**Station assistant robot: product brief**

**Who needs it and why**
- We are a start-up that supplies metro operators. One member of staff should help passengers in several concourses by video call, through a wheeled remote-presence robot.
- Its back carries paid advertising.
- The first three robots must be at work in a pilot station within five months. After that we need 20 a year.
- Cost aim: US$12,000 a robot in parts and labour, at 20 a year.

**What it does**
- Shows the caller in portrait, at least 350 mm wide, with the whole picture between 0.7 and 1.7 m above the floor.
- Carries a 43 inch portrait display at the back, the format our advertising partner sells.
- Lets the operator look round through at least 300 degrees while the robot stands still.
- Drives forward at 0.35 m/s or more, moves sideways along a queue, and turns on the spot.
- Runs for 5 hours between charges, at an average draw of 200 W.

**Where it works**
- Indoors, 5 to 40 °C, on tile, 1 in 12 ramps and tactile paving 5 mm high.
- At most 900 mm long, 700 mm wide and 2,000 mm high, for lifts and doors.
- At most 100 kg.

**Safety**
- If it touches someone while driving forward at full speed, it stops before it presses harder than 100 N.
- It senses people, stairs and platform edges on every side toward which it moves.
- It does not tip under a push of a fifth of its weight at 1.5 m.
- Staff can roll a dead robot away without tools.

**Service**
- Station staff reach the main switch and every fuse with a key and no tools.

---

**Moving sideways on four wheels**

Two driven wheels with castors are cheapest, but they cannot move sideways. Three omni wheels can. At the 700 mm width limit they sit on a radius of about 350 mm, so the nearest tipping line is only 175 mm from the centre. Four mecanum wheels on a 432 by 554 mm rectangle give 216 and 277 mm. A tall robot needs that, so I take the four.

A 100 mm wheel must be pushed over a 5 mm rib with 0.48 of its load, a 152 mm wheel with 0.38. I choose 152 mm.

At 100 kg a 1 in 12 ramp pulls with 81 N, or 1.5 N m a wheel. The ribs ask more. With the centre of mass estimated 36 mm behind the middle, a rear wheel carries 286 N, and 286 N × 27.1 mm is 7.8 N m for a moment. A bought 100 W motor with a 25:1 gearhead gives 0.32 × 25 × 0.75 = 6 N m rated and 12 N m peak. Its spring brake holds 0.32 × 25 = 8 N m.

**Keeping all four wheels down**

A mecanum wheel that leaves the floor stops steering. The front drives are therefore bolted to the chassis through 20 mm packers, and the rear pair hangs from a channel that rocks 2 degrees each way on a 16 mm pin. That is 19 mm across the track. Separate springs on four wheels would let the mast sway. Two 420 N gas plungers, 120 mm either side of the pin, hold the rocker level up to 50 N m and yield to an uneven floor.

The wheel bearings sit 27 mm apart, with the wheel 30.5 mm outboard. If one wheel carries half of 100 kg, the outer bearing takes 490 × 57.5 / 27 = 1,040 N. A 6202 stands about 3.7 kN at rest. One turned bell takes the spigots of both gearhead and bearing housing, so the coupling runs in line without adjustment.

**Two screens on one mast**

A 27 inch display is 336 mm wide in portrait, too narrow for the call, so the front one is 32 inch with a 393 mm picture. The 43 inch display sets the robot's width. It hangs lower than the front one, to keep its 6.3 kg down.

A tube frame for the screens would need covers and cable ducts. A hexagonal mast, 240 mm over its corners and folded from 2 mm aluminium, is structure, cover and duct in one. A push of 165 N at 1.5 m bends its foot with 193 N m. The cable notches leave about 54,000 mm³ of section, so that is 3.6 MPa. The most heavily loaded of the six M6 flange bolts sees about 0.5 kN.

A mast in the middle of the robot would be steadier, but its flange would cover the deck's opening, through which the battery lifts out. It stands over the rear axle instead, and the 11 kg battery lies low and forward against it. This costs stability to the rear.

The pan-tilt camera is bought and sits on top, above both screens, where it turns 170 degrees each way.

**Stopping at a touch**

The bumper runs on two 10 mm shafts in long ball bushes, so that a push at a corner does not jam it, and it has 37 mm of travel. At 0.4 m/s the stop takes 1.5 mm to open a switch, 8 mm in 20 ms of delay and 0.4² / (2 × 3.5) = 23 mm of braking: 32.5 mm in all. At 0.5 m/s it would take 47 mm, so 0.4 m/s is the limit. The two springs, 0.7 N/mm each and 14.6 mm compressed at rest, then press with 66 N.

The bar holds both switches closed at rest and leaves them as it gives, so a cut lead also stops the robot. If both failed, the wheels at rated torque would push with 4 × 6 / 0.076 = 316 N. The bumper's sheet parts have still to be worked out, for the 632 N of peak torque.

**Seeing edges and people**

A second lidar would spend money that the cost aim needs elsewhere. One looks out forward through a 55 mm gap between two noses. Eight sonars, two range sensors and two area sensors under the flanks cover the rest. Four drop sensors watch the floor in the wheels' tracks, about 340 mm beyond the axles. Backward and sideways there is no bumper, so speed there is held to 0.2 m/s, and movement is barred while something stands within 0.3 m.

**Sheet for 20 a year**

Moulded covers would need a tool each before the first robot could be built. The cost aim and the five months rule that out. Nearly everything visible is laser-cut sheet, folded or rolled: 1.5 mm aluminium for covers, 2 mm for deck, body and mast. The shapes follow: flat cheeks, single curves, welded corners. Among the covers, only the mast's cap and the touch panel's bezel have shapes that sheet does not give, and both are printed in nylon. One tray serves as top and bottom of each screen housing.

The chassis is a 3 mm steel floor with 25 mm square tube. Its rivet-nut holes are drilled through a jig after welding, so that weld distortion does not shift them. The opal acrylic panels have 4 mm holes for 2.9 mm screws, because acrylic grows more than the aluminium under it.

**Power and leads**

Five hours at 200 W is 1,000 Wh. A 25.6 V, 50 Ah pack holds 1,280 Wh, and 80 per cent of that is 1,024. A 40 Ah pack would last about four hours. Each drive's leads rise through a gland in the floor, with slack at the rocker. Display and camera leads run inside the mast, through 40 mm grommets that pass a video plug.

**Building it and opening it**

The chassis is welded first. Then come bumper, drives, electronics, front, side and rear covers, wheels, deck, mast and screens. Battery, body, cap and hood follow. Each screen hangs on one stud while its four screws go in. The front wall comes off with both noses after four screws and the plugs of its leads.

A keyed side door opens onto the main switch. A keyed hood swings up 100 degrees over fuses, computer and router; a gas spring and friction hinges hold it at any angle: of its estimated 3 kg the spring leaves them about 3 N m at most, and they hold 2 × 2.5 = 5 N m. To change the battery, the computer's bridge comes off first.

**Check against the brief**

The model that follows has neither the wider stance nor the wider bumper called for here, and both hold up its release.

- Size: met as drawn, 809 × 627 × 1,800 mm over bumper strip, screw heads and camera; open for the wider stance.
- Mass: estimated at 84 kg against 100; to be weighed.
- Call picture: met, 393 mm wide, in a housing from 812 to 1,545 mm.
- Advertising display: met, 43 inch portrait.
- Looking round: met, 340 degrees.
- Forward speed: met, 0.4 m/s. Sideways travel and turning on the spot: met by the wheels.
- Ramp: the motors have ample torque. At rest the drivers hold 75 N, and 84 kg needs 68 N. The 7 N left is a light push, so the brakes close at every stop on a ramp; they hold 4 × 8 / 0.076 = 421 N. A tilt sensor on the controller board calls for them above 2 degrees: a 1 in 12 ramp has 4.8, and a 5 mm rib under one axle tilts the robot by only 0.7. To be tested, also for tipping.
- Tactile paving: to be tested; the rear wheels need more than rated torque for a moment. Sideways the 18 mm rollers meet the 5 mm ribs, and the force for that has to be worked out.
- Run time: 5.1 hours by calculation, only 2 per cent over and without cold or ageing; to be tested at 5 °C and with an aged pack.
- Contact force: missed at the front wheels and the rear screen's 622 mm housing. They stand outside the bumper's 455 mm, where no switch stops them and the drives can push with 316 N at rated torque, and for a moment with up to 4 × 12 / 0.076 = 632 N if the wheels grip: it must reach across them, and its guides be worked out anew. On the bumper itself it is 66 N by calculation, to be tested, above all at the corners.
- Sensing on every side: to be tested.
- Push at 1.5 m: missed. A fifth of the weight is 165 N. Backward the robot tips at 824 × 0.18 / 1.5 = 99 N, forward at 138 N and sideways at 152 N. A front wheel already lifts at (343 × 0.277 + 50) / 1.5 = 97 N, because the rocker passes on only 50 N m. Moving the rear axle back 140 mm would cure the backward case, but the wheels would then stand 60 mm behind the advertising screen, at readers' feet. The pilot can't go ahead on this stance: each tipping line must lie over 0.2 × 1.5 = 0.30 m from the centre of mass, also with the rocker on its buffer, so wheelbase and track must exceed 600 mm. Guards for the rear wheels, and length and width, have to be worked out. Width is tight: a 600 mm track makes 600 + 2 × 29 = 658 mm over the hubs, and the lean on the rocker may take more than the 42 mm left. In service a steady lean above 75 N rolls the robot away first; on its brakes it does not roll.
- Rolling a dead robot: each brake has a latching hand lever, under nose and tail. The front ones lie about 145 mm behind the bumper's face and are reached through a gap 62 mm high, so this is to be tested.
- Switch and fuses by key: met for the switch, main fuse and fuse block. The charge and push fuses lie 148 mm below the deck's top, with leads across the opening; if a trial shows that a hand can't reach them, they must move to the body's back. The controller board's 2 A fuse isn't in the model yet. Every fuse drawn plugs in. The main one is a slow 30 A blade fuse under a push-on cover, because a bolted one would take a spanner.
- Temperature range: to be tested.
- First three in five months: not shown; a schedule must include the wider stance and bumper. Toolless making and catalogue parts serve it.
- Cost: not costed; parts and labour must be added up against the US$12,000 before release. Folded sheet, shared pieces, a single lidar and bought drives serve it.

design.py (build123d, millimetres) builds the pieces and their assembly, and ends with product, the parts list, where each made piece names the folder of its shop programs. Its other words: bodies: what moves as one, the first standing still; joins: how the copies of a body hold; joints: a tree, each at 0 in the pose drawn; stops: copies that meet at the end of a range; loops: pins that close a linkage; couples: gears, screws, belts and cables; followers: pushed along until they touch; rolls: how it runs on the floor; springs: their two ends; cables: drawn only; order: each copy with the way it comes from, and how far; show: about six seconds of the product at work; along: threaded on before the wire is fixed; yearly: how many are made in a year; spec: the ratings, loads, sizes and flows of such a product; drives: what moves each axis; unit: two parts of one bought reducer or screw. Part 1 of 6:

FILE: design.py
"""Station assistant robot: four mecanum wheels, a hooded body, a hexagonal mast with two screens and a pan-tilt camera."""

import functools
import math
from collections import namedtuple

from build123d import *

# x is forward, y is the robot's left; the origin lies on the floor between the wheels.

# ---------------------------------------------------------------- sheet and holes
SKIN = 1.5  # covers
SHEET = 2  # deck, body, mast and trays
ACRYLIC = 2
SEAM = 0.5  # between neighbouring covers
EDGE_BREAK = 0.3  # brushed onto the outline and openings of each large metal blank; drawn square
CLEAR = {3: 3.4, 4: 4.5, 5: 5.5, 6: 6.6, 8: 9}  # clearance holes
PITCH = {3: 0.5, 4: 0.7, 5: 0.8, 6: 1, 8: 1.25, 12: 1.75}
WASHERS = {4: (9, 4.3, 0.8), 6: (12, 6.4, 1.6), 12: (24, 13, 2.5)}  # ISO 7089: outside, bore, thickness
THIN_NUT = (10, 3)  # ISO 4035 M6: flats, high
CLINCH = {3: (4.2, 6.3, 1.5), 4: (5.4, 7.9, 2), 5: (6.4, 8.7, 2)}  # self-clinching nuts: hole, body, height
PILOT = 2.3  # for ST2.9 sheet-metal screws, DIN 7975
FRAME_NUT_HOLE, FRAME_NUT_HEAD, FRAME_NUT_L = 6, 7, 8.5  # M4 rivet nuts
SMALL_GROMMET, GROMMET, BIG_GROMMET = 12, 20, 40  # their panel holes
GLAND_D = 25  # M25 x 1.5
PANEL_PLAY = 0.4  # round a fitting's barrel

# ---------------------------------------------------------------- wheels
WHEEL_X, WHEEL_Y, AXLE_Z = 216, 277, 76
ROLLERS, ROLLER_R, ROLLER_L = 15, 9, 54
ROLLER_CIRCLE = AXLE_Z - ROLLER_R
WEB_T, WEB_BORE, WEB_CIRCLE = 6.35, 28.55, 47.6  # the 6 inch wheel's hub face
HUB_D, HUB_BOSS_D, HUB_Y, HUB_FACE_Y = 62, 28.5, 262, 306
HUB_RECESS_D, HUB_RECESS, HUB_TAP, END_WASHER_T = 20, 8, 13, 3
HUB_FLANGE_Y = WHEEL_Y + WEB_T / 2

# ---------------------------------------------------------------- drives
BRACKET_T, BRACKET_W, BRACKET_TOP, BRACKET_DROP, BRACKET_FOOT = 6, 72, 44, 33, 44
FOOT_HOLES = [(x, reach) for x in (-24, 24) for reach in (20, 35)]
MOTOR_Y, BRACKET_Y = 156, 206  # the gearhead's face and the bracket's inner face
SPIGOT_D, DRIVE_CIRCLE = 40, 52  # face of a 60 mm planetary gearhead
SPIGOT_PLAY = 0.04  # comes off the spigots of gearhead and housing, which share the one bore of the bell
BELL_D, BELL_L = 64, BRACKET_Y - MOTOR_Y
GEARHEAD_L, STATOR_L, BRAKE_L, ENCODER_L, RATIO = 46, 60, 20, 12, 25
LEVER_L, LEVER_W, LEVER_T, LEVER_SWING = 75, 8, 2.5, 20  # the brakes' hand releases, reached under nose and tail
BEARING_BORE, BEARING_D, BEARING_W = 15, 35, 11  # 6202; the seats are k6 and H7, drawn at their nominal sizes
INNER_BEARING_Y, OUTER_BEARING_Y = 214, 241
HOUSING_Y = BRACKET_Y + BRACKET_T
HOUSING_D, HOUSING_FLANGE_D, HOUSING_FLANGE_T, HOUSING_SPIGOT, HOUSING_L = 42, 66, 8, 10, 47
LIP_D, LIP_T, SEAL_D, SEAL_W = 26, 2, 30, 5
BORE_GROOVE_D, BORE_GROOVE_W = 37, 1.6  # DIN 472
SHAFT_GROOVE_D, SHAFT_GROOVE_W = 14.3, 1.1  # DIN 471
SPACER_D, SPACER_BORE, SPACER_L = 20, 15.2, OUTER_BEARING_Y - INNER_BEARING_Y - BEARING_W  # between the inner rings
SHAFT_Y, SHAFT_SEAT_Y, SHAFT_END_Y = 190, 206, 297
SHAFT_IN_D, SHAFT_COLLAR_D, SHAFT_OUT_D, SHAFT_TAP = 12, 20, 12.7, 15
SLIP = 0.02  # comes off a shaft that a hub slides on
Key = namedtuple("Key", "width length y shaft")
COUPLING_KEY, HUB_KEY = Key(4, 12, 198, SHAFT_IN_D), Key(3.2, 26, 280, SHAFT_OUT_D)
KEY_SINK = 0.625  # share of a key's height that lies in the shaft
COUPLING_Y, COUPLING_L = 164, 40
PACKER_X0, PACKER_X1, PACKER_Y0, PACKER_Y1, PACKER_T = -BRACKET_W / 2, 57, 160, 220, 20  # 60 x 20 flat bar; it reaches under the whole front post
PACKER_TAPS, PACKER_BOLT = [(-10, 18), (10, 18)], (45, 21)  # the bolt holds the floor down just inboard of the post

# ---------------------------------------------------------------- chassis
FLOOR_T, FLOOR_Z = 3, AXLE_Z + BRACKET_TOP + PACKER_T
FLOOR_TOP = FLOOR_Z + FLOOR_T
TUBE, TUBE_WALL, TUBE_R = 25, 2, 3
RAIL_Y, FRAME_FRONT = 206, 273.5
TONGUE_X, TONGUE_Y, TAIL_Y = 332, 125, 180
SIDE_TAB_X, NOTCH_X = 140, -288
RIVET_NUT_HOLE, VENT_D = 9, 4
ROCKER_T, ROCKER_W, ROCKER_Y, PIVOT_Z, ROCKER_SWING = 4, 100, 202, 92, 2
ROCKER_TOP = AXLE_Z + BRACKET_TOP + ROCKER_T
SLEEVE_D, SLEEVE_BORE, SLEEVE_L, BUSH_FLANGE, BUSH_PRESS = 30, 22, 112, 3, 0.04  # the bushes are r7 in H7
LUG_T, LUG_W, LUG_PLAY = 6, 40, 0.4
LUG_X = SLEEVE_L / 2 + BUSH_FLANGE + LUG_PLAY
PIN_D, PIN_PLAY, PIN_HEAD_D, PIN_HEAD_T, PIN_FLATS, PIN_THREAD, PIN_THREAD_L = 16, 0.04, 22, 4, 18, 12, 20
PIN_L = 2 * (LUG_X + LUG_T + LUG_PLAY)
BUFFER_Y, BUFFER_D, BUFFER_H = 162, 20, 10
STRUT_Y, STRUT_D, STRUT_PITCH, STRUT_L, STRUT_ROD_D, STRUT_STROKE = 120, 16, 1.5, 55, 6, 10  # two 420 N plungers hold the rocker level up to 50 N m
STRUT_NUT_FLATS, STRUT_WELD_NUT_T, STRUT_NUT_T = 24, 13, 8

# ---------------------------------------------------------------- base
BASE_REAR, BASE_FRONT, BASE_Y, SKIRT_Z, DECK_Z = -337, 277, 226, 107, 323
DECK_UNDER = DECK_Z - SHEET
RAIL_TOP = DECK_UNDER - SKIN
RAIL_Z, FRAME_REAR = RAIL_TOP - TUBE / 2, BASE_REAR + SKIN
WALL_T = 3  # steel: it carries both noses
WALL_X, WALL_Y, WALL_TOP = FRAME_FRONT + WALL_T, BASE_Y - SKIN - SEAM, RAIL_TOP - SKIN
WALL_WAYS, WALL_WAY_H = {-117: 90, 0: 70, 117: 90}, 14  # y and width of the notches that pass over leads, nuts and grommets
COVER_LIP, STUD_X, STUD_Z = 24, 120, 120
RELIEF_W, RELIEF_H, RELIEF_R = 64, 7, 5  # in the skirt behind each rear wheel, where the drive rises until the rocker lies on its buffer
DECK_SCREW_X, DECK_EDGE_SCREW_Y = (-323, -240, -155, -123, -90, 130, 240), 135
BODY_SCREW_X = (-50, 30)
HATCH_X, HATCH_Y = (-19, 96, 247), (184, 146)  # the deck's opening: wide over fuses and board, narrow over the battery
DECK_WAY_X, DECK_WAY_Y = -49, (-160, -70, -20, 70)
PANEL_X, PANEL_Z = -23, 217  # 7 inch touch panel
BEZEL_W, BEZEL_H, BEZEL_T, BEZEL_WALL = 222, 160, 12, 2.5
PANEL_W, PANEL_H, PANEL_VIEW_W, PANEL_VIEW_H = 181, 108, 167, 100
BEZEL_HOLES = [(x, y) for x in (-102, 102) for y in (-70, 70)]
BUTTON_X, BUTTON_Z, BUTTON_PITCH, BUTTON_D = -175, 155, 39, 19
SIDE_SONAR_X, SIDE_SONAR_Z = -309, 141
CHARGE_Y, CHARGE_Z, CHARGE_D = -170, 165, 20  # in the rear cover
DOOR_X, DOOR_Z, DOOR_W, DOOR_H, DOOR_GAP, DOOR_SWING = 192.5, 233.5, 127, 141, 1, 169
DOOR_HINGE_X, DOOR_HINGE_Z, DOOR_KNUCKLE = DOOR_X - (DOOR_W + DOOR_GAP) / 2, 220, 5.2
DOOR_LEAF_T, DOOR_LEAF_HOLES = 1.2, [(11.5, -22), (11.5, 22)]
LOCK_X, LOCK_Z, LOCK_D, LOCK_FLATS = 221, 270, 19, 16
LOCK_GRIP = BASE_Y - RAIL_Y + TUBE / 2

# ---------------------------------------------------------------- noses and bumper
NOSE_X = BASE_FRONT + SKIN
GAP_Z0, GAP_Z1 = 183, 238  # the lidar looks out between the noses
FACET = 34  # the cheeks' angle to the y axis
UPPER_NOSE_R = 206
LOWER_CORNER, LOWER_APEX = (363, 170, 110), (416, 0, 420)  # x, y and radius
SLIT_ALONG, SLIT_BRIDGE, SLITS = 58, 6, {166: 6, 123: 2}  # z and width of the dark seams round the lower nose
NOSE_FLANGE, NOSE_SCREW_Y, NOSE_SCREW_IN = 24, 150, 15
RIB_X, RIB_Y, RIB_FOOT, RIB_L, RIB_TIP = 284, 50, 46, 100, 8  # two ribs stand on the floor's tongue and carry a foot on the nose
LAMP_ALONG, LAMP_Z, LAMP_W, LAMP_H, LAMP_T, LAMP_HOLES = 94, 282, 88, 36, 14, 28
SLOT_Y, SLOT_Z, SLOT_W, SLOT_H = 41, 296, 70, 16
SPEAKER_Z, SPEAKER_HOLE, SPEAKER_PITCH = 270, 37, 33
SONAR_D, SONAR_Z = 19, 140
RANGER_ALONG, RANGER_Z = 42, 147
LIDAR_X, LIDAR_CIRCLE = 338, 52
BUMPER_END, BUMPER_CORNER, BUMPER_APEX = (289, 218), (392, 172, 95), (447, 0, 400)
BUMPER_Z0, BUMPER_Z1, BUMPER_PLATE_X, BUMPER_PAD_T = 62, 105, 310, 6
STRIP_T, STRIP_Z0, STRIP_Z1 = 4, 68, 97
GUIDE_Y, GUIDE_Z = 95, 126
BLOCK_X, BLOCK_L, BLOCK_W, BLOCK_Z, BLOCK_LEAD_IN = 187, 138, 40, 112, 0.5
BLOCK_BOLT_X, BLOCK_BOLT_Y, BLOCK_TAP, BLOCK_PLATE_T, BLOCK_PLATE_H = (68, 108), 15, 10, 3, 26
BLOCK_HOLES = [(x, y) for x in BLOCK_BOLT_X for y in (-BLOCK_BOLT_Y, BLOCK_BOLT_Y)]
BALL_BUSH_D, BALL_BUSH_L, SPRING_SEAT = 19, 55, (18, 10.5, 1.6)  # two LM10LUU in each block's H7 bore, behind an ISO 7092 washer
ROD_X, ROD_D, ROD_L, ROD_THREAD, ROD_TAP = BLOCK_X - BLOCK_PLATE_T, 10, 175, 6, 15  # hardened shafts, ground to h6
BAR_X, BAR_T, BAR_Y, BAR_TOP, BAR_FOOT = ROD_X + ROD_L + END_WASHER_T, 3, 115, 137, 22
BUMPER_TRAVEL = BAR_X - BLOCK_X - BLOCK_L  # 37; it ends 2 mm before a wall meets the middle sonar
SPRING_D, SPRING_WIRE, SPRING_COILS, SPRING_FREE = 15, 1.2, 10, 75
SPRING_X = BLOCK_X + 2 * BALL_BUSH_L + SPRING_SEAT[2]
SPRING_L = ROD_X + ROD_L - SPRING_X
TRIP_X, TRIP_Y, TRIP_H, TRIP_WAY = 312, 50, 17, (300, 16)  # bumper switches
FLAG_X, FLAG_Y, FLAG_TOP = 281, 62, 136  # the bar's rear flange holds both switches closed, and leaves them as the bumper gives

# ---------------------------------------------------------------- body and hood
BODY_REAR, BODY_Y, BODY_TOP, BODY_FOOT = -76, 224, 807, 36
FOOT_FLOAT = 1.5  # each way, in the slots of the body's feet
HOOD_X, HOOD_CREASE, FACE_R, HOOD_SWING = 60, 274, 204, 100
HOOD_GAP = 2  # between the hood's lower edge and the deck
REST_ALONG, REST_IN, REST_W, REST_L, REST_T = 110, 18, 30, 28, 3  # two angles inside the hood's cheeks carry its buffers
REST_STUD, REST_SET = 18, 4  # each buffer is set between two nuts, so far up or down
BROW_X, BROW_R = 198, 20
CROWN_UPPER, CROWN_LOWER, CROWN_END = (283, 759, 200), (358, 702, 150), (395, 660)
WINDOW_EDGE = [(330, 172), (268, 114), (238, 72), (217, 0)]  # the forehead window's rear edge in plan
DEPTH_HOLES, DEPTH_W, DEPTH_L = [(x, y) for x in (-22, 22) for y in (-25, 25)], 26, 36
DEPTH_CASE = (54, 60, 4)  # wide, long and corner radius of the depth camera and of the plate over it
HINGE_Y, HINGE_T, HINGE_KNUCKLE, HINGE_HOLES = 160, 6, 13, [(15, -15), (15, 15)]
HINGE_Z = BODY_TOP + HINGE_KNUCKLE / 2
BEAM_T, BEAM_W, BEAM_H, BEAM_SET = 3, 60, 25, 2  # channels under the hinges
HOOD_SEAL_Z, HOOD_SEAL_W = 790, 14  # between the channels: a spill runs off at the flanks
STAY_Y, STAY_FOOT, STAY_HEAD = (188, 198), (46, 388), (74, 678)  # the hood's gas spring: the two sides of its eyes, and (x, z) of its pins
STAY_BRACKET_T, STAY_BRACKET_W, STAY_BRACKET_H, STAY_BRACKET_X, STAY_LUG_T, STAY_EDGE, STAY_HOLE = 3, 32, 20, (-62, 58), 4, 12, 6.2
STAY_PIN_D, STAY_PIN_L, STAY_PIN_THREAD, STAY_PIN_THREAD_L = 8, STAY_Y[1] - STAY_Y[0], 6, 11  # ISO 7379 shoulder screws
HOOD_LOCK_X, HOOD_LOCK_Z, HOOD_LOCK_GRIP = 85, 430, 16  # on the left, keyed like the door
KEEPER_X, KEEPER_T, KEEPER_W, KEEPER_FOOT, KEEPER_L = 57, 4, 10, 25, 19
GRIP_X, GRIP_W, GRIP_H = 170, 60, 14  # finger notch on the left
PORT_Y, PORT_Z, PORT_D = -207, (515, 545), 12
ANTENNA_X, ANTENNA_Z, ANTENNA_D = (-57, 3), 729, 6.35  # RP-SMA
METER_X, METER_Z, METER_W, METER_H = -21, (683, 637), 58, 28
FAN_Z, FAN_PITCH, GRILLE_R, GRILLE_SLOT = 570, 40, (12, 21), 4
GUIDE_SCREW_X, GUIDE_SCREW_Z, GUIDE_X0, GUIDE_X1, GUIDE_H = (25, 50), 368, 15, 85, 20
STOP_Z, STOP_D = 720, 22  # stop button on the left
BRIDGE_X, BRIDGE_L, BRIDGE_Y, BRIDGE_H, BRIDGE_FOOT = 200, 200, 150, 110, 28

# ---------------------------------------------------------------- mast and screens
MAST_X, MAST_R, MAST_TOP = -224, 120, 1567
MAST_FLAT = MAST_R * math.cos(math.radians(30))
FLANGE_T, FLANGE_R, FLANGE_REAR, FLANGE_FRONT = 5, 152, -112, 144
MAST_Z = DECK_Z + FLANGE_T
MAST_BOLTS = [(x, side * y) for x, y in ((-99, 95), (0, 140), (99, 95)) for side in (-1, 1)]
MAST_WAY_X, MAST_NOTCH_W, MAST_NOTCH_H, MAST_EYE_Z, MAST_EYE_D = 49, 30, 12, 348, 5
HAND_HOLE_Z, HAND_HOLE_W, HAND_HOLE_H = (660, 1050), 76, 110  # behind the rear screen, opposite the cable ties
Screen = namedtuple("Screen", "turn face half back z high lip edge rows display view")
FRONT = Screen(0, 154, 222, 64, 812, 733, 12, 20, 3, (424, 718), (393, 698))  # 32 inch
REAR = Screen(180, 148, 311, 68, 547, 970, 37, 14, 5, (556, 958), (529, 941))  # 43 inch
SCREEN_TIP = (8, 127)  # where the slanted backs end beside the mast
TRAY_FLANGE, TRAY_LIP, TRAY_TAB, TRAY_HOLE, TAB_HOLE_Y = 22, 13, 45, 12, 30
PANEL_EDGE, FRAME_RIM = 14, 25
SURROUND_SCREW_IN, SURROUND_EDGE = 5, 7.5  # the opal border round the front screen
OPAL_HOLE = 4  # panels and border expand under screws that are only snug
HOUSING_FOOT_X, HOUSING_FOOT_Y = -322, 296  # rubber feet under the rear housing
DISPLAY_SET, DISPLAY_T, VESA = 4, 36, 200  # VESA 200 x 200, M6
SCREEN_RAIL_W, SCREEN_RAIL_H, SCREEN_RAIL_TAB, SCREEN_RAIL_HOLE = 40, 20, 28, 17  # channels
CAP_R, CAP_WALL, CAP_EAVE, CAP_TOP, CAP_TOP_R = 132, 3, 1598, 1645, 56
CAP_FLAT, CAP_Z = CAP_R * math.cos(math.radians(30)), FRONT.z + FRONT.high + SEAM
CAP_SCREW_Z, WEBCAM_Z, WEBCAM_D, MIC_Z, MIC_D = 1556, 1581, 18, 1572, 6
CAMERA_CIRCLE, PAN_Z, TILT_Z, BALL_R = 60, 1681, 1761, 39

# ---------------------------------------------------------------- electrics
BATTERY_X, BATTERY_L, BATTERY_W, BATTERY_H = 114, 260, 210, 165
BATTERY_PLAY, BATTERY_RIM, STRAP_X, STRAP_T, STRAP_W, STRAP_FOOT = 0.8, 18, 104, 3, 26, 24
PAD_T, PAD_SQUEEZED = 6, 4
STRAP_Y = BATTERY_W / 2 + BATTERY_PLAY + SKIN + SEAM + STRAP_T
BATTERY_TOP = FLOOR_TOP + SKIN + BATTERY_H
Unit = namedtuple("Unit", "length width height")  # a cased unit with two ears
DRIVER, CONVERTER, CONTACTOR = Unit(76, 62, 28), Unit(74, 60, 32), Unit(44, 46, 52)
RELAY, ROUTER, AMPLIFIER = Unit(44, 24, 70), Unit(84, 90, 28), Unit(50, 60, 26)
MAIN_FUSE, HOLDER, GUARD = Unit(72, 28, 46), Unit(60, 20, 32), Unit(86, 48, 40)  # MAXI fuse holder, blade fuse holder and low-voltage disconnect
FUSES, FUSE_WAYS, FUSE_PITCH = Unit(165, 84, 36), 6, 22  # two banks of ATO blade fuses; each way has a plus and a minus screw
FUSE_HOLES = [(x, y) for x in (-75, 75) for y in (-35, 35)]
EAR, EAR_T, COMPUTER, COMPUTER_H, COMPUTER_PITCH = 10, 2, 150, 50, 100
BOARD_X, BOARD_Y, BOARD_L, BOARD_W, BOARD_T, BOARD_LIFT = 25, 154, 110, 72, 1.6, 10
BOARD_HOLES = [(x, y) for x in (-50, 50) for y in (-31, 31)]
BOARD_ROWS = {-29: ("can", "computer", "fans", "front sensors", "lamps"), 29: ("supply", "rear sensors", "buttons", "touch panel", "relay")}
BOARD_PLUGS = {name: (18 * (k - 2), y) for y, names in BOARD_ROWS.items() for k, name in enumerate(names)}
SWITCH_X, SWITCH_Y, SWITCH_Z, SWITCH_PLATE_W, SWITCH_PLATE_T, SWITCH_FOOT = 150, -182, 215, 72, 3, 36
SWITCH_D, SWITCH_HOLES = 12, [(x, y) for x in (-24, 24) for y in (-24, 24)]  # cam switch with a 64 x 64 front
DROP_D, DROP_TILT, DROP_UP, DROP_LEG, DROP_FOOT, DROP_W = 12, 50, 16, 28, 26, 24
DROP_ROOT, DROP_SLOT_L, DROP_SLOT_W = DROP_UP / math.cos(math.radians(DROP_TILT)), 28, 11
DROP_HOLES = [(-DROP_ROOT - 18, y) for y in (-6.5, 6.5)]
FRONT_DROP_X, FRONT_DROP_Y, FRONT_DROP_Z, REAR_DROP_Y, REAR_DROP_Z = 332, 106, GAP_Z1 + SHEET, 175, 240
# each drop sensor sees the floor in its wheel's track, about 340 mm beyond the wheel
FRONT_DROP_TURN = math.degrees(math.asin((WHEEL_Y - FRONT_DROP_Y) / (FRONT_DROP_Z * math.tan(math.radians(DROP_TILT)))))
REAR_DROP_DIP = math.degrees(math.atan2(REAR_DROP_Z, WHEEL_Y - REAR_DROP_Y))
FLANK_Y, FLANK_Z, FLANK_W, FLANK_H, FLANK_DEEP = 165, 96, 40, 20, 18  # area sensors look out under the skirt, between the wheels, at legs and floor
FLANK_FOOT, FLANK_SCREW_X, FLANK_SCREW_Y, FLANK_WAY_X = 40, 12, 31, -45

LOW, HIGH = (Align.CENTER, Align.CENTER, Align.MIN), (Align.CENTER, Align.CENTER, Align.MAX)
UP, DOWN, AHEAD, BACK, LEFT, RIGHT = (0, 0, 1), (0, 0, -1), (1, 0, 0), (-1, 0, 0), (0, 1, 0), (0, -1, 0)
SIDES = (-1, 1)  # right, left
FLIP = Rot(180, 0, 0)


# ================================================================ helpers
def facing(at, way, across=None):
    """A place whose z axis points along way."""
    return Plane(at, x_dir=across, z_dir=way).location


def behind(places, depth):
    """The places on the far side of a stack, turned round."""
    return [place * Pos(0, 0, -depth) * FLIP for place in places]


def within(frame, places):
    """Places of the product in a piece's own frame."""
    return [frame.inverse() * place for place in places]


def polar(length, angle):
    return length * math.cos(math.radians(angle)), length * math.sin(math.radians(angle))


def circle_of(d, count, start=0):
    return [polar(d / 2, start + 360 * k / count) for k in range(count)]


def mirrored(points):
    """A half outline from +y inward, closed round the x axis."""
    return [*points, *((x, -y) for x, y in reversed(points) if y)]


def holes(places, d, depth=6):
    with Locations(*places):
        Hole(d / 2, depth)


def run(path, t, inset):
    """The edges of a bent strip at inset to the left of its path of corners (x, y) or (x, y, inner radius)."""
    points = [Vector(*corner[:2]) for corner in path]
    ways = [(b - a).normalized() for a, b in zip(points, points[1:])]
    left = lambda way: Vector(-way.Y, way.X)
    start, edges = points[0] + left(ways[0]) * inset, []
    for corner, point, u, v in zip(path[1:], points[1:], ways, ways[1:]):
        turn = math.atan2(u.cross(v).Z, u.dot(v))
        radius = math.copysign((corner[2] if len(corner) > 2 else t) + t * (turn > 0), turn)
        centre = point - u * radius * math.tan(turn / 2) + left(u) * radius
        arc = [centre - left(way) * (radius - inset) for way in (u, (u + v).normalized(), v)]
        edges += [Edge.make_line(start, arc[0]), Edge.make_three_point_arc(*arc)]
        start = arc[2]
    return [*edges, Edge.make_line(start, points[-1] + left(ways[-1]) * inset)]


def section(path, t, inset=0):
    """The section of a bent strip whose metal lies left of its path."""
    outer, inner = run(path, t, inset), run(path, t, inset + t)
    return Face(Wire([*outer, Edge.make_line(outer[-1] @ 1, inner[-1] @ 1), *inner, Edge.make_line(inner[0] @ 0, outer[0] @ 0)]))


def enclosed(path, t, inset=0, corners=()):
    """The area inside a bent strip, closed over further corners."""
    edges = run(path, t, inset)
    points = [edges[-1] @ 1, *(Vector(*corner) for corner in corners), edges[0] @ 0]
    return Face(Wire([*edges, *(Edge.make_line(a, b) for a, b in zip(points, points[1:]))]))


def flange(a, b, t, height, down=False):
    """A square flange on the edge a to b of a plate that lies left of it, from z = 0 to t; its outer face stands 2 t beyond the edge."""
    a, b = Vector(*a), Vector(*b)
    along = (b - a).normalized()
    path = [(2 * t, t - height), (2 * t, t), (-t, t)] if down else [(-t, 0), (2 * t, 0), (2 * t, height)]
    return Solid.extrude(Plane(a, x_dir=(along.Y, -along.X, 0), z_dir=-along) * section(path, t), b - a)


def turned(profile):
    """A sketch of (radius, z) corners, to revolve about z."""
    with BuildSketch(Plane.XZ) as sketch:
        with BuildLine():
            Polyline(*profile, close=True)
        make_face()
    return sketch.sketch


def solid(profile):
    """A turned profile closed along its axis."""
    return [(0, profile[0][1]), *profile, (0, profile[-1][1])]


# ================================================================ outlines
def bow(x, y, radius):
    """Two flat cheeks and a rolled front between the corners (x, -y) and (x, y)."""
    return [(x, -y), (x + y * math.tan(math.radians(FACET)), 0, radius), (x, y)]


def prow(end, corner, apex):
    """Two flat cheeks, two rolled corners and a wide rolled front."""
    return [(end[0], -end[1]), (corner[0], -corner[1], corner[2]), apex, corner, end]


UPPER_NOSE = bow(NOSE_X, BASE_Y, UPPER_NOSE_R)
LOWER_NOSE, BUMPER = prow((NOSE_X, BASE_Y), LOWER_CORNER, LOWER_APEX), prow(BUMPER_END, BUMPER_CORNER, BUMPER_APEX)
HOOD_PLAN = [(HOOD_X + SEAM, -BODY_Y), *bow(HOOD_CREASE, BODY_Y, FACE_R), (HOOD_X + SEAM, BODY_Y)]
CROWN = [CROWN_END, CROWN_LOWER, CROWN_UPPER, (BROW_X, BODY_TOP, BROW_R), (HOOD_X + SEAM, BODY_TOP)]
BODY_L, BODY_H = HOOD_X - SEAM - BODY_REAR, BODY_TOP - DECK_Z
BODY_PLAN = [(BODY_L, BODY_Y), (0, BODY_Y), (0, -BODY_Y), (BODY_L, -BODY_Y)]


def on_cheek(path, side, along, z):
    """A place on the first flat of a nose, so far from its corner."""
    way = (Vector(*path[1][:2]) - Vector(*path[0])).normalized()
    at = Vector(*path[0]) + way * along
    return facing((at.X, -side * at.Y, z), (way.Y, side * way.X, 0), (-side * way.X, way.Y, 0))


def on_roll(path, t, bend, share, z, side=-1):
    """A place on a nose's rolled bend, at that share of its arc."""
    arc = run(path, t, 0)[2 * bend + 1]
    at, out = arc @ share, (arc @ share - arc.arc_center).normalized()
    return facing((at.X, -side * at.Y, z), (out.X, -side * out.Y, 0), (side * out.Y, out.X, 0))


def on_hexagon(flat, angle, z, along=0):
    return Rot(0, 0, angle) * facing((flat, along, z), AHEAD, LEFT)


def side_plane(screen):
    return Plane((screen.face, screen.half - ACRYLIC, 0), x_dir=BACK, z_dir=LEFT)


def slant_plane(screen):
    corner = Vector(screen.back, screen.half - ACRYLIC)
    way = (Vector(*SCREEN_TIP) - corner).normalized()
    return Plane(corner, x_dir=way, z_dir=(way.Y, -way.X, 0))


def side_width(screen):
    return screen.face - screen.back


def slant_width(screen):
    return math.dist((screen.back, screen.half - ACRYLIC), SCREEN_TIP)


def screw_rows(screen):
    pitch = (screen.high - 2 * TRAY_HOLE) / (screen.rows - 1)
    return [pitch * (k - (screen.rows - 1) / 2) for k in range(screen.rows)]


def side_holes(screen):
    return [(x, z) for x in (screen.edge, side_width(screen) - PANEL_EDGE) for z in screw_rows(screen)]


def slant_holes(screen):
    (low, *inner, high), wide = screw_rows(screen), slant_width(screen)
    columns = (PANEL_EDGE + 2, wide / 2, wide - PANEL_EDGE) if screen.rows > 3 else (PANEL_EDGE + 2, wide - PANEL_EDGE)
    return [(x, z) for x in columns for z in (low, high)] + [(PANEL_EDGE + 2, z) for z in inner] * (screen.rows > 3)


def panel_screws(screen):
    """The screws of a housing's left side, about the housing's middle."""
    return [plane.location * Pos(x, z, ACRYLIC) for plane, points in ((side_plane(screen), side_holes(screen)), (slant_plane(screen), slant_holes(screen))) for x, z in points]


def display_back(screen):
    return screen.face - DISPLAY_SET - DISPLAY_T


def ears(place, unit):
    return [place * Pos(side * (unit.length + EAR) / 2, 0, EAR_T) for side in SIDES]


# ================================================================ places
CORNERS = {"front right": (1, -1), "front left": (1, 1), "rear left": (-1, 1), "rear right": (-1, -1)}
AXLES = [facing((x * WHEEL_X, 0, AXLE_Z), (0, y, 0), (-x, 0, 0)) for x, y in CORNERS.values()]
HANDS = [x * y for x, y in CORNERS.values()]  # the top rollers point at the robot's centre


def on_axles(y, *local):
    return [axle * Pos(0, 0, y) * place for axle in AXLES for place in local or [Pos()]]


def roller_place(hand, k):
    return Rot(0, 0, 360 * k / ROLLERS) * facing((ROLLER_CIRCLE, 0, 0), (0, hand, 1), AHEAD)


def key_place(key):
    return facing((key.shaft / 2 - KEY_SINK * key.width, 0, 0), AHEAD, UP)


WHEELS = on_axles(WHEEL_Y)
ROLLER_PLACES = [wheel * roller_place(hand, k) for wheel, hand in zip(WHEELS, HANDS) for k in range(ROLLERS)]
BRACKETS = [facing((x * WHEEL_X, y * BRACKET_Y, AXLE_Z), (0, y, 0), (-y, 0, 0)) for x, y in CORNERS.values()]
DRIVE_HOLES, WEB_HOLES = circle_of(DRIVE_CIRCLE, 4, 45), circle_of(WEB_CIRCLE, 6, 30)
MOTOR_SCREWS = on_axles(HOUSING_Y + HOUSING_FLANGE_T, *(Pos(*p) for p in DRIVE_HOLES))  # through housing, bracket and bell
WEB_SCREWS = on_axles(WHEEL_Y - WEB_T / 2, *(Pos(*p) * FLIP for p in WEB_HOLES))
BEARINGS = on_axles(0, Pos(0, 0, INNER_BEARING_Y), Pos(0, 0, OUTER_BEARING_Y))
FOOT_BOLTS = [(x, BRACKET_Y - reach) for x, reach in FOOT_HOLES]
FRONT_BOLTS = [Pos(WHEEL_X + x, side * y, FLOOR_TOP) for side in SIDES for x, y in FOOT_BOLTS]
REAR_BOLTS = [Pos(x - WHEEL_X, side * y, ROCKER_TOP) for side in SIDES for x, y in FOOT_BOLTS]
PACKERS = [Pos(WHEEL_X, -PACKER_Y0, FLOOR_Z) * FLIP, Pos(WHEEL_X, PACKER_Y0, FLOOR_Z - PACKER_T)]
PACKER_SCREWS = [Pos(WHEEL_X + x, side * (PACKER_Y0 + y), FLOOR_TOP) for side in SIDES for x, y in PACKER_TAPS]
PACKER_NUTS = [Pos(WHEEL_X + PACKER_BOLT[0], side * (PACKER_Y0 + PACKER_BOLT[1]), FLOOR_TOP) for side in SIDES]
PACKER_BOLTS = behind(PACKER_NUTS, FLOOR_T + PACKER_T)
PIVOT = Pos(-WHEEL_X, 0, PIVOT_Z)
ON_PIVOT = PIVOT * facing((0, 0, 0), AHEAD, LEFT)
BUSHES = [PIVOT * facing((side * SLEEVE_L / 2, 0, 0), (side, 0, 0)) for side in SIDES]
LUGS = [ON_PIVOT * Pos(0, 0, z) for z in (-LUG_X - LUG_T, LUG_X)]
PIN = ON_PIVOT * Pos(0, 0, LUG_X + LUG_T)
BUFFERS = [Pos(-WHEEL_X, side * BUFFER_Y, FLOOR_Z) for side in SIDES]
STRUTS = [Pos(-WHEEL_X, side * STRUT_Y, ROCKER_TOP) for side in SIDES]
STRUT_WELD_NUTS = [Pos(-WHEEL_X, side * STRUT_Y, FLOOR_TOP) for side in SIDES]

FLOOR = Pos(0, 0, FLOOR_Z)
FRONT_POST_X = FRAME_FRONT - TUBE / 2
POSTS = [Pos(x, side * RAIL_Y, FLOOR_TOP) for x in (-272, 90) for side in SIDES]
POSTS += [Pos(MAST_X + x, 0, FLOOR_TOP) for x in (0, MAST_BOLTS[-1][0])]  # these carry the mast straight down to the rocker's lugs
FRONT_POSTS = [Pos(FRONT_POST_X, side * RAIL_Y, FLOOR_TOP) for side in SIDES]
REAR_RAIL, MAST_RAIL = (Pos(MAST_X + x, 0, RAIL_Z) for x in (MAST_BOLTS[0][0], MAST_BOLTS[-1][0]))
RIVET_NUTS = [Pos(MAST_X + x, y, RAIL_TOP) for x, y in MAST_BOLTS]
EDGE_NUTS = [Pos(MAST_X + MAST_BOLTS[0][0], side * DECK_EDGE_SCREW_Y, RAIL_TOP) for side in SIDES]
FLANGE_BOLTS = [Pos(MAST_X + x, y, MAST_Z) for x, y in MAST_BOLTS]
GLANDS = [Pos(-58, y, FLOOR_TOP) * Rot(0, 0, 180 * (y < 0)) for y in (-80, 80, 35, -35)]  # one for each drive

DRIVERS = [Pos(-130, y, FLOOR_TOP) for y in (-125, 125, 48, -48)]
CONVERTERS = [Pos(-272, side * 85, FLOOR_TOP) * Rot(0, 0, 90) for side in SIDES]
CONTACTOR_AT, RELAY_AT = Pos(-36, -155, FLOOR_TOP), Pos(146, 160, FLOOR_TOP)
CHARGE_FUSE_AT, PUSH_FUSE_AT = (Pos(44, y, FLOOR_TOP) for y in (-153, -123))
UNIT_SCREWS = [screw for places, unit in ((DRIVERS, DRIVER), (CONVERTERS, CONVERTER), ([CONTACTOR_AT], CONTACTOR), ([CHARGE_FUSE_AT, PUSH_FUSE_AT], HOLDER), ([RELAY_AT], RELAY)) for place in places for screw in ears(place, unit)]
BATTERY_SEAT, STRAP = Pos(BATTERY_X, 0, FLOOR_TOP), Pos(STRAP_X, 0, FLOOR_TOP)
STRAP_SCREWS = [STRAP * Pos(0, side * (STRAP_Y + STRAP_FOOT - 9), STRAP_T) for side in SIDES]
STANDOFFS = [Pos(BOARD_X + x, BOARD_Y + y, FLOOR_TOP) for x, y in BOARD_HOLES]
BOARD = Pos(BOARD_X, BOARD_Y, FLOOR_TOP + BOARD_LIFT)
BOARD_SCREWS = [BOARD * Pos(x, y, BOARD_T) for x, y in BOARD_HOLES]
SWITCH_PLATE = Pos(SWITCH_X, SWITCH_Y, FLOOR_TOP)
SWITCH_PLATE_SCREWS = [SWITCH_PLATE * Pos(side * 18, SWITCH_FOOT - 12, SWITCH_PLATE_T) for side in SIDES]
MAIN_SWITCH = facing((SWITCH_X, SWITCH_Y, SWITCH_Z), RIGHT, AHEAD)
DROP_WINDOWS = [facing((FRONT_DROP_X, side * FRONT_DROP_Y, FRONT_DROP_Z), UP, (*polar(1, side * FRONT_DROP_TURN), 0)) for side in SIDES]
DROP_WINDOWS += [facing((FRAME_REAR, side * REAR_DROP_Y, REAR_DROP_Z), AHEAD, (0, *polar(side, -side * REAR_DROP_DIP))) for side in SIDES]
DROP_EYE = Pos(-DROP_ROOT, 0) * Rot(0, -DROP_TILT, 0) * Pos(DROP_UP, 0) * FLIP  # on its bracket's leg, looking out through the window
DROPS = [window * DROP_EYE for window in DROP_WINDOWS]
DROP_SCREWS = [window * Pos(x, y, -t) * FLIP for window, t in zip(DROP_WINDOWS, (SHEET, SHEET, SKIN, SKIN)) for x, y in DROP_HOLES]
FLANK_BRACKETS = [Rot(0, 0, turn) * Pos(0, FLANK_Y, FLOOR_Z) for turn in (180, 0)]
FLANK_SEAT = facing((0, SHEET, FLANK_Z - FLOOR_Z), LEFT, BACK)
FLANK_HOLES = [(side * FLANK_SCREW_X, 0) for side in SIDES]
FLANKS = [bracket * FLANK_SEAT for bracket in FLANK_BRACKETS]
FLANK_SCREWS = behind([flank * Pos(*p) for flank in FLANKS for p in FLANK_HOLES], SHEET)
FLANK_BOLTS = behind([bracket * Pos(x, FLANK_SCREW_Y) for bracket in FLANK_BRACKETS for x, _ in FLANK_HOLES], SHEET)
FLANK_WAYS = [Pos(FLANK_WAY_X, side * (FLANK_Y + FLANK_SCREW_Y), FLOOR_TOP) for side in SIDES]

BLOCKS = [Pos(BLOCK_X, side * GUIDE_Y, BLOCK_Z) for side in SIDES]
BLOCK_BOLTS = [block * Pos(x, y, -WASHERS[4][2]) * FLIP for block in BLOCKS for x, y in BLOCK_HOLES]
RODS = [facing((ROD_X, side * GUIDE_Y, GUIDE_Z), AHEAD, LEFT) for side in SIDES]
BLOCK_PLATE_SCREWS = behind([rod * Pos(side * BLOCK_BOLT_Y, 0) for rod in RODS for side in SIDES], 0)
BLOCK_TAPS = [facing((0, side * BLOCK_BOLT_Y, GUIDE_Z - BLOCK_Z), BACK) for side in SIDES]
TRIPS = [Pos(TRIP_X, side * TRIP_Y, FLOOR_Z) * Rot(0, 0, 180) for side in SIDES]
TRIP_SCREWS = [trip * Pos(0, side * 8, -TRIP_H) * FLIP for trip in TRIPS for side in SIDES]
TRIP_WAYS = [Pos(TRIP_WAY[0], side * TRIP_WAY[1], FLOOR_TOP) for side in SIDES]

WALL = facing((FRAME_FRONT, 0, 0), AHEAD, LEFT)
WALL_SCREWS = [facing((WALL_X, side * RAIL_Y, z), AHEAD) for side in SIDES for z in (GAP_Z0 + 14, GAP_Z1 - 14)]
LID, SOFFIT = Pos(0, 0, GAP_Z0 - SHEET), Pos(0, 0, GAP_Z1)
LID_SCREWS = [facing((FRAME_FRONT, y, GAP_Z0 - NOSE_SCREW_IN), BACK) for y in (-NOSE_SCREW_Y - 30, 0, NOSE_SCREW_Y + 30)]
SOFFIT_SCREWS = [facing((FRAME_FRONT, side * (NOSE_SCREW_Y + y), GAP_Z1 + NOSE_SCREW_IN), BACK) for side in SIDES for y in (-50, 30)]
WALL_GROMMETS = [facing((WALL_X, y, z), AHEAD) for y, z in ((-140, 277), (140, 277), (0, 198))]
SPEAKERS = [facing((WALL_X, side * SLOT_Y, SPEAKER_Z), AHEAD, LEFT) for side in SIDES]
SPEAKER_HOLES = [(x * SPEAKER_PITCH / 2, y * SPEAKER_PITCH / 2) for x in SIDES for y in SIDES]
SPEAKER_SCREWS = [speaker * Pos(x, y, 2) for speaker in SPEAKERS for x, y in SPEAKER_HOLES]
LAMPS = [on_cheek(UPPER_NOSE, side, LAMP_ALONG, LAMP_Z) for side in SIDES]
LAMP_SCREWS = behind([lamp * Pos(side * LAMP_HOLES, 0) for lamp in LAMPS for side in SIDES], SKIN)
SOUND_SLOTS = [on_roll(UPPER_NOSE, SKIN, 0, 0.5 - SLOT_Y / (UPPER_NOSE_R * math.radians(2 * FACET)), SLOT_Z, side) for side in SIDES]
FRONT_SONARS = [on_roll(LOWER_NOSE, SKIN, bend, share, SONAR_Z, side) for bend, share, side in ((0, 0.38, -1), (1, 0.5, -1), (0, 0.38, 1))]
RANGERS = [on_cheek(LOWER_NOSE, side, RANGER_ALONG, RANGER_Z) for side in SIDES]
LIDAR = Pos(LIDAR_X, 0, GAP_Z0)
RIBS = [facing((RIB_X, side * RIB_Y + SHEET / 2, FLOOR_TOP), RIGHT, AHEAD) for side in SIDES]
LIDAR_SCREWS = behind([LIDAR * Pos(*p) for p in circle_of(LIDAR_CIRCLE, 3)], SHEET)

REAR_COVER = facing((BASE_REAR, 0, 0), BACK, RIGHT)
REAR_SCREW_Y = (-150, 0, 150)
REAR_SCREWS = [REAR_COVER * Pos(y, z) for z in (STUD_Z, RAIL_Z) for y in REAR_SCREW_Y]
REAR_SONARS = [REAR_COVER * Pos(y, 205) for y in REAR_SCREW_Y]
COVERS = [facing((0, side * BASE_Y, 0), (0, side, 0), (-side, 0, 0)) for side in SIDES]
RIGHT_COVER = COVERS[0]
STUDS = [cover * Pos(side * STUD_X, STUD_Z) * FLIP for cover in COVERS for side in SIDES]
PANEL = RIGHT_COVER * Pos(PANEL_X, PANEL_Z)
BEZEL_SCREWS = [PANEL * Pos(x, y, BEZEL_T) for x, y in BEZEL_HOLES]
BUTTONS = [RIGHT_COVER * Pos(BUTTON_X, BUTTON_Z + k * BUTTON_PITCH) for k in range(4)]
SIDE_SONARS = [cover * Pos(-side * SIDE_SONAR_X, SIDE_SONAR_Z) for cover, side in zip(COVERS, SIDES)]
CHARGE = REAR_COVER * Pos(-CHARGE_Y, CHARGE_Z)
DOOR, LOCK = RIGHT_COVER * Pos(DOOR_X, DOOR_Z, -SKIN), RIGHT_COVER * Pos(LOCK_X, LOCK_Z)
DOOR_HINGE = RIGHT_COVER * Pos(DOOR_HINGE_X, DOOR_HINGE_Z)
DOOR_SCREWS = [DOOR_HINGE * Pos(side * x, y, DOOR_LEAF_T) for side in SIDES for x, y in DOOR_LEAF_HOLES]
DOOR_PAD = facing((FRONT_POST_X - 6, -RAIL_Y - TUBE / 2, LOCK_Z), LEFT)

DECK = Pos(0, 0, DECK_UNDER)
DECK_SCREWS = [Pos(x, side * RAIL_Y, DECK_Z) for side in SIDES for x in DECK_SCREW_X]
EDGE_SCREWS = [nut * Pos(0, 0, DECK_Z - RAIL_TOP) for nut in EDGE_NUTS]
BODY_SCREWS = [Pos(x, side * RAIL_Y, DECK_Z + SHEET) for side in SIDES for x in BODY_SCREW_X]
DECK_GROMMETS = [*(Pos(DECK_WAY_X, y, DECK_Z) for y in DECK_WAY_Y), Pos(MAST_X + MAST_WAY_X, 0, DECK_Z)]
BRIDGE = Pos(BRIDGE_X, 0, DECK_Z)
BRIDGE_SCREWS = [BRIDGE * Pos(x * (BRIDGE_L / 2 - 20), y * (BRIDGE_Y + BRIDGE_FOOT / 2), SKIN) for x in SIDES for y in SIDES]
COMPUTER_AT, ROUTER_AT, AMPLIFIER_AT = (BRIDGE * Pos(x, y, BRIDGE_H) for x, y in ((0, 62), (-38, -80), (58, -80)))
COMPUTER_HOLES = [(x * COMPUTER_PITCH / 2, y * COMPUTER_PITCH / 2) for x in SIDES for y in SIDES]
COMPUTER_SCREWS = behind([COMPUTER_AT * Pos(*p) for p in COMPUTER_HOLES], SKIN)
SHELF_SCREWS = ears(ROUTER_AT, ROUTER) + ears(AMPLIFIER_AT, AMPLIFIER)

BODY, BODY_ROOF = Pos(BODY_REAR, 0, DECK_Z), Pos(BODY_REAR, 0, BODY_TOP)


def on_flank(side, x, z):
    return facing((x, side * BODY_Y, z), (0, side, 0), (-side, 0, 0))


FUSES_AT, MAIN_FUSE_AT, GUARD_AT = (facing((BODY_REAR + SHEET, y, z), AHEAD, UP) for y, z in ((-95, 590), (-122, 420), (0, 690)))  # inside the body's back
BACK_NUTS = [*(FUSES_AT * Pos(*p, EAR_T) for p in FUSE_HOLES), *ears(MAIN_FUSE_AT, MAIN_FUSE), *ears(GUARD_AT, GUARD)]
BACK_STUDS = [place * Pos(0, 0, -EAR_T - SHEET) for place in BACK_NUTS]
ANTENNAS = [on_flank(-1, x, ANTENNA_Z) for x in ANTENNA_X]
METERS = [on_flank(-1, METER_X, z) for z in METER_Z]
FANS = [on_flank(side, METER_X, FAN_Z) for side in SIDES]
FAN_HOLES = [(x * FAN_PITCH / 2, y * FAN_PITCH / 2) for x in SIDES for y in SIDES]
FAN_SCREWS = [fan * Pos(*p) for fan in FANS for p in FAN_HOLES]
STOP = on_flank(1, METER_X, STOP_Z)
PORTS = [facing((BODY_REAR, PORT_Y, z), BACK) for z in PORT_Z]
HOOD_LOCK, KEEPER = on_flank(1, HOOD_LOCK_X, HOOD_LOCK_Z), Pos(KEEPER_X, BODY_Y - SHEET, HOOD_LOCK_Z - KEEPER_T / 2)
HOOD_SEAL = facing((HOOD_X - BEAM_SET, 0, HOOD_SEAL_Z), AHEAD, UP)
GUIDE_SCREWS = [on_flank(side, x, GUIDE_SCREW_Z) for side in SIDES for x in GUIDE_SCREW_X]
HOOD_GUIDES = [facing((GUIDE_X0, side * (BODY_Y - SHEET), GUIDE_SCREW_Z), (0, -side, 0), AHEAD) for side in SIDES]
HOOD = Pos(HOOD_X, 0, DECK_Z)
REST_LIFT = REST_SET + THIN_NUT[1]
RESTS = [on_cheek(HOOD_PLAN[1:], side, REST_ALONG, DECK_Z + BUFFER_H + REST_LIFT) * Pos(0, 0, -SKIN) for side in SIDES]
REST_HOLE = facing((0, 0, -REST_IN), LEFT)
HINGES = [Pos(HOOD_X, side * HINGE_Y, BODY_TOP) for side in SIDES]
BEAMS = [Pos(HOOD_X, 0, BODY_TOP - t) * Rot(0, 0, turn) * FLIP for t, turn in ((SHEET, 180), (SKIN, 0))]
BEAM_HOLES = [(x, side * HINGE_Y + y) for side in SIDES for x, y in HINGE_HOLES]
STAY_PINS = [facing((x, y, z), way, AHEAD) for (x, z), y, way in zip((STAY_FOOT, STAY_HEAD), STAY_Y, (LEFT, RIGHT))]

STAY_BRACKET, STAY_WAY = Pos(0, STAY_Y[0] - STAY_BRACKET_T, DECK_Z + SHEET), on_flank(1, *STAY_FOOT)
STAY_LUG = facing((HOOD_X + BEAM_SET + BEAM_W / 2, STAY_Y[1] + WASHERS[STAY_PIN_THREAD][2], BODY_TOP - SKIN - BEAM_T), RIGHT, AHEAD)
BODY_HINGE_SCREWS, HOOD_HINGE_SCREWS = ([hinge * Pos(leaf * x, y, HINGE_T) for hinge in HINGES for x, y in HINGE_HOLES] for leaf in SIDES)
SLOPE = Vector(CROWN_UPPER[0] - CROWN_LOWER[0], 0, CROWN_UPPER[1] - CROWN_LOWER[1]).normalized()
FOREHEAD = facing(((CROWN_UPPER[0] + CROWN_LOWER[0]) / 2, 0, (CROWN_UPPER[1] + CROWN_LOWER[1]) / 2), (SLOPE.Z, 0, -SLOPE.X), LEFT)
DEPTH_PLATE = FOREHEAD * Pos(0, 0, ACRYLIC)
DEPTH_SCREWS = [DEPTH_PLATE * Pos(x, y, ACRYLIC) for x, y in DEPTH_HOLES]

MAST = Pos(MAST_X, 0, MAST_Z)
SCREENS = (FRONT, REAR)
MIDDLE = {screen: Pos(MAST_X, 0, screen.z + screen.high / 2) * Rot(0, 0, screen.turn) for screen in SCREENS}
HALVES = {screen: [MIDDLE[screen], MIDDLE[screen] * FLIP] for screen in SCREENS}
TRAYS = {screen: [half * Pos(0, 0, -screen.high / 2) for half in HALVES[screen]] for screen in SCREENS}
SCREEN_RAILS = {screen: [MIDDLE[screen] * Pos(display_back(screen), side * VESA / 2) for side in SIDES] for screen in SCREENS}
DISPLAYS = {screen: MIDDLE[screen] * facing((display_back(screen), 0, 0), AHEAD, LEFT) for screen in SCREENS}
VESA_HOLES = [(x * VESA / 2, y * VESA / 2) for x in SIDES for y in SIDES]
TAB_HOLES = [facing((MAST_FLAT + SHEET, side * TAB_HOLE_Y, -TRAY_HOLE), AHEAD) for side in SIDES]
TAB_PILOT = facing((MAST_FLAT - SHEET, 0, -TRAY_HOLE), AHEAD)
SCREEN_STUDS = [TRAYS[screen][1] * TAB_PILOT for screen in SCREENS]  # a screen hangs on its stud while its screws go in
VESA_SCREWS = behind([DISPLAYS[screen] * Pos(*p) for screen in SCREENS for p in VESA_HOLES], SHEET)
RAIL_SCREWS = [tray * Pos(display_back(screen) - SCREEN_RAIL_HOLE, side * VESA / 2) * FLIP for screen in SCREENS for tray in TRAYS[screen] for side in SIDES]
TAB_SCREWS = [tray * hole for screen in SCREENS for tray in TRAYS[screen] for hole in TAB_HOLES]
FRONT_PANEL_SCREWS, REAR_PANEL_SCREWS = ([half * screw for half in HALVES[screen] for screw in panel_screws(screen)] for screen in SCREENS)
SURROUND = MIDDLE[FRONT] * facing((FRONT.face, 0, 0), AHEAD, LEFT)
SURROUND_Y, SURROUND_Z = FRONT.half - ACRYLIC - SURROUND_EDGE, FRONT.high / 2 - SURROUND_SCREW_IN
SURROUND_SCREWS = [SURROUND * Pos(x * SURROUND_Y, y * SURROUND_Z, ACRYLIC) for x in SIDES for y in SIDES]
HOUSING_FEET = [Pos(HOUSING_FOOT_X, side * HOUSING_FOOT_Y, REAR.z) for side in SIDES]
MAST_GROMMETS = [MIDDLE[screen] * on_hexagon(MAST_FLAT, 60, -200) for screen in SCREENS]
CAP = Pos(MAST_X, 0, CAP_Z)
CAP_SCREWS = [Pos(MAST_X, 0) * on_hexagon(CAP_FLAT, 180, CAP_SCREW_Z, side * TAB_HOLE_Y) for side in SIDES]
WEBCAM, MIC = Pos(MAST_X, 0) * on_hexagon(CAP_FLAT, 0, WEBCAM_Z), Pos(MAST_X, 0) * on_hexagon(CAP_FLAT, 60, MIC_Z)
CAMERA = Pos(MAST_X, 0, CAP_TOP)
CAMERA_SCREWS = behind([CAMERA * Pos(*p) for p in circle_of(CAMERA_CIRCLE, 3)], CAP_WALL)


def on_floor(places, z):
    return [Pos(place.position.X, place.position.Y, z) for place in places]


FLOOR_TAPS = on_floor(STANDOFFS + TRIP_SCREWS, FLOOR_T)
FLOOR_NUTS = [*behind(on_floor(UNIT_SCREWS + SWITCH_PLATE_SCREWS, FLOOR_Z), 0), *on_floor(BLOCK_BOLTS + FLANK_BOLTS, FLOOR_TOP), *behind(REAR_SCREWS[:3], SKIN + FLOOR_T)]
STRAP_NUTS = behind(STRAP_SCREWS, STRAP_T + FLOOR_T)
SIDE_RAIL_NUTS = [Pos(x, 0, TUBE / 2) for x in DECK_SCREW_X + BODY_SCREW_X]
WALL_NUTS = [screw * Pos(0, 0, -WALL_T) for screw in WALL_SCREWS]
FRAME_NUTS = [Pos(0, side * RAIL_Y, RAIL_Z) * place for side in SIDES for place in SIDE_RAIL_NUTS] + WALL_NUTS + [screw * Pos(0, 0, -SKIN) for screw in REAR_SCREWS[3:]]


# ================================================================ chassis
def make_floor():
    rear, side = FRAME_REAR + 2 * FLOOR_T, RAIL_Y + TUBE / 2
    with BuildPart() as floor:
        with BuildSketch() as plan:
            Polygon(*mirrored([(TONGUE_X, TONGUE_Y), (FRAME_FRONT, TONGUE_Y), (FRAME_FRONT, side), (NOTCH_X, side), (NOTCH_X, TAIL_Y), (rear, TAIL_Y)]), align=None)
            fillet(plan.vertices().group_by(Axis.X)[-1], 10)
        extrude(amount=FLOOR_T)
        add(flange((rear, TAIL_Y), (rear, -TAIL_Y), FLOOR_T, FLOOR_TOP - SKIRT_Z, down=True))
        for way in SIDES:
            add(flange((way * SIDE_TAB_X, way * side), (-way * SIDE_TAB_X, way * side), FLOOR_T, FLOOR_TOP - SKIRT_Z, down=True))
        holes(within(FLOOR, FRONT_BOLTS + PACKER_NUTS + BUFFERS), CLEAR[6])
        holes(within(FLOOR, GLANDS), GLAND_D + PANEL_PLAY)
        holes(within(FLOOR, TRIP_WAYS + FLANK_WAYS), SMALL_GROMMET)
        holes(within(FLOOR, STRUT_WELD_NUTS), STRUT_D + 1)
        holes(within(FLOOR, POSTS + FRONT_POSTS), VENT_D)
        holes(within(FLOOR, STUDS + PACKER_SCREWS), CLEAR[5])
        holes(within(FLOOR, FLOOR_NUTS), CLINCH[4][0])
        holes(within(FLOOR, STRAP_NUTS), CLINCH[5][0])
        holes(FLOOR_TAPS, 3)
    return floor.part


def tube(plane, length):
    """A length of 25 x 25 x 2 steel tube from plane."""
    with BuildPart() as stock:
        with BuildSketch(plane):
            RectangleRounded(TUBE, TUBE, TUBE_R)
            RectangleRounded(TUBE - 2 * TUBE_WALL, TUBE - 2 * TUBE_WALL, TUBE_R - TUBE_WALL, mode=Mode.SUBTRACT)
        extrude(amount=length)
    return stock.part


# Every rivet nut's hole is drilled in the welded frame, through one jig that is located on the floor's holes.
CROSS_L, POST_L = 2 * RAIL_Y - TUBE, RAIL_TOP - TUBE - FLOOR_TOP
MAST_RAIL_NUTS, MIDDLE_RAIL_NUTS = ([Pos(0, side * MAST_BOLTS[k][1], TUBE / 2) for side in SIDES] for k in (1, 3))
REAR_COVER_NUTS = [facing((-TUBE / 2, y, 0), BACK) for y in REAR_SCREW_Y]
FRONT_RAIL_VENT = [facing((0, 0, -TUBE / 2), DOWN)]
FRONT_POST_NUTS, REAR_RAIL_EDGE_NUTS = within(FRONT_POSTS[0], WALL_NUTS[:2]), within(REAR_RAIL, EDGE_NUTS)


def frame_nut_holes(places):
    with Locations(*places):
        CounterSinkHole(FRAME_NUT_HOLE / 2, FRAME_NUT_HEAD / 2, 2 * TUBE_WALL, 90)


def make_side_rail():
    with BuildPart() as rail:
        add(tube(Plane.YZ.offset(FRAME_REAR), FRAME_FRONT - FRAME_REAR))
        frame_nut_holes(SIDE_RAIL_NUTS)
    return rail.part


def make_mast_rail():
    with BuildPart() as rail:
        add(tube(Plane.XZ.offset(-CROSS_L / 2), CROSS_L))
        holes(MAST_RAIL_NUTS, RIVET_NUT_HOLE)
    return rail.part


def make_rear_rail():
    with BuildPart() as rail:
        add(make_mast_rail())
        holes(REAR_RAIL_EDGE_NUTS, FRAME_NUT_HOLE)
        frame_nut_holes(REAR_COVER_NUTS)
    return rail.part


def make_middle_rail():
    with BuildPart() as rail:
        add(tube(Plane.XZ.offset(-CROSS_L / 2), CROSS_L))
        holes(MIDDLE_RAIL_NUTS, RIVET_NUT_HOLE)
    return rail.part


def make_front_rail():
    with BuildPart() as rail:
        add(tube(Plane.XZ.offset(-CROSS_L / 2), CROSS_L))
        holes(FRONT_RAIL_VENT, VENT_D)
    return rail.part


def make_post():
    return tube(Plane.XY, POST_L)


def make_front_post():
    with BuildPart() as post:
        add(tube(Plane.XY, POST_L))
        frame_nut_holes(FRONT_POST_NUTS)
    return post.part


def make_lug():
    with BuildPart() as lug:
        with BuildSketch():
            Circle(LUG_W / 2)
            Rectangle(LUG_W, FLOOR_Z - PIVOT_Z, align=(Align.CENTER, Align.MIN))
        extrude(amount=LUG_T)
        Hole(PIN_D / 2)
    return lug.part


def make_battery_tray():
    x, y = BATTERY_L / 2 + BATTERY_PLAY - SKIN, BATTERY_W / 2 + BATTERY_PLAY - SKIN
    with BuildPart() as tray:
        Box(2 * x, 2 * y, SKIN, align=LOW)
        for way in SIDES:
            add(flange((way * (x - 6), way * y), (way * (6 - x), way * y), SKIN, BATTERY_RIM))
            add(flange((way * x, way * (6 - y)), (way * x, way * (y - 6)), SKIN, BATTERY_RIM))
    return tray.part


def hat(y, height, foot, t):
    """A hat section that is 2 y wide outside."""
    return section([(y + foot, t), (y, t), (y, height), (-y, height), (-y, t), (-y - foot, t)], t)


def make_battery_strap():
    with BuildPart() as strap:
        with BuildSketch(Plane.YZ):
            add(hat(STRAP_Y, BATTERY_TOP + PAD_SQUEEZED + STRAP_T - FLOOR_TOP, STRAP_FOOT, STRAP_T))
        extrude(amount=STRAP_W / 2, both=True)
        holes(within(STRAP, STRAP_SCREWS), CLEAR[5])
    return strap.part


def make_battery_pad():
    """Drawn free: the strap squeezes it by a third."""
    with BuildPart() as pad:
        Box(STRAP_W, BATTERY_W - 20, PAD_T, align=LOW)
        fillet(pad.edges().filter_by(Axis.Z), 3)
    return pad.part
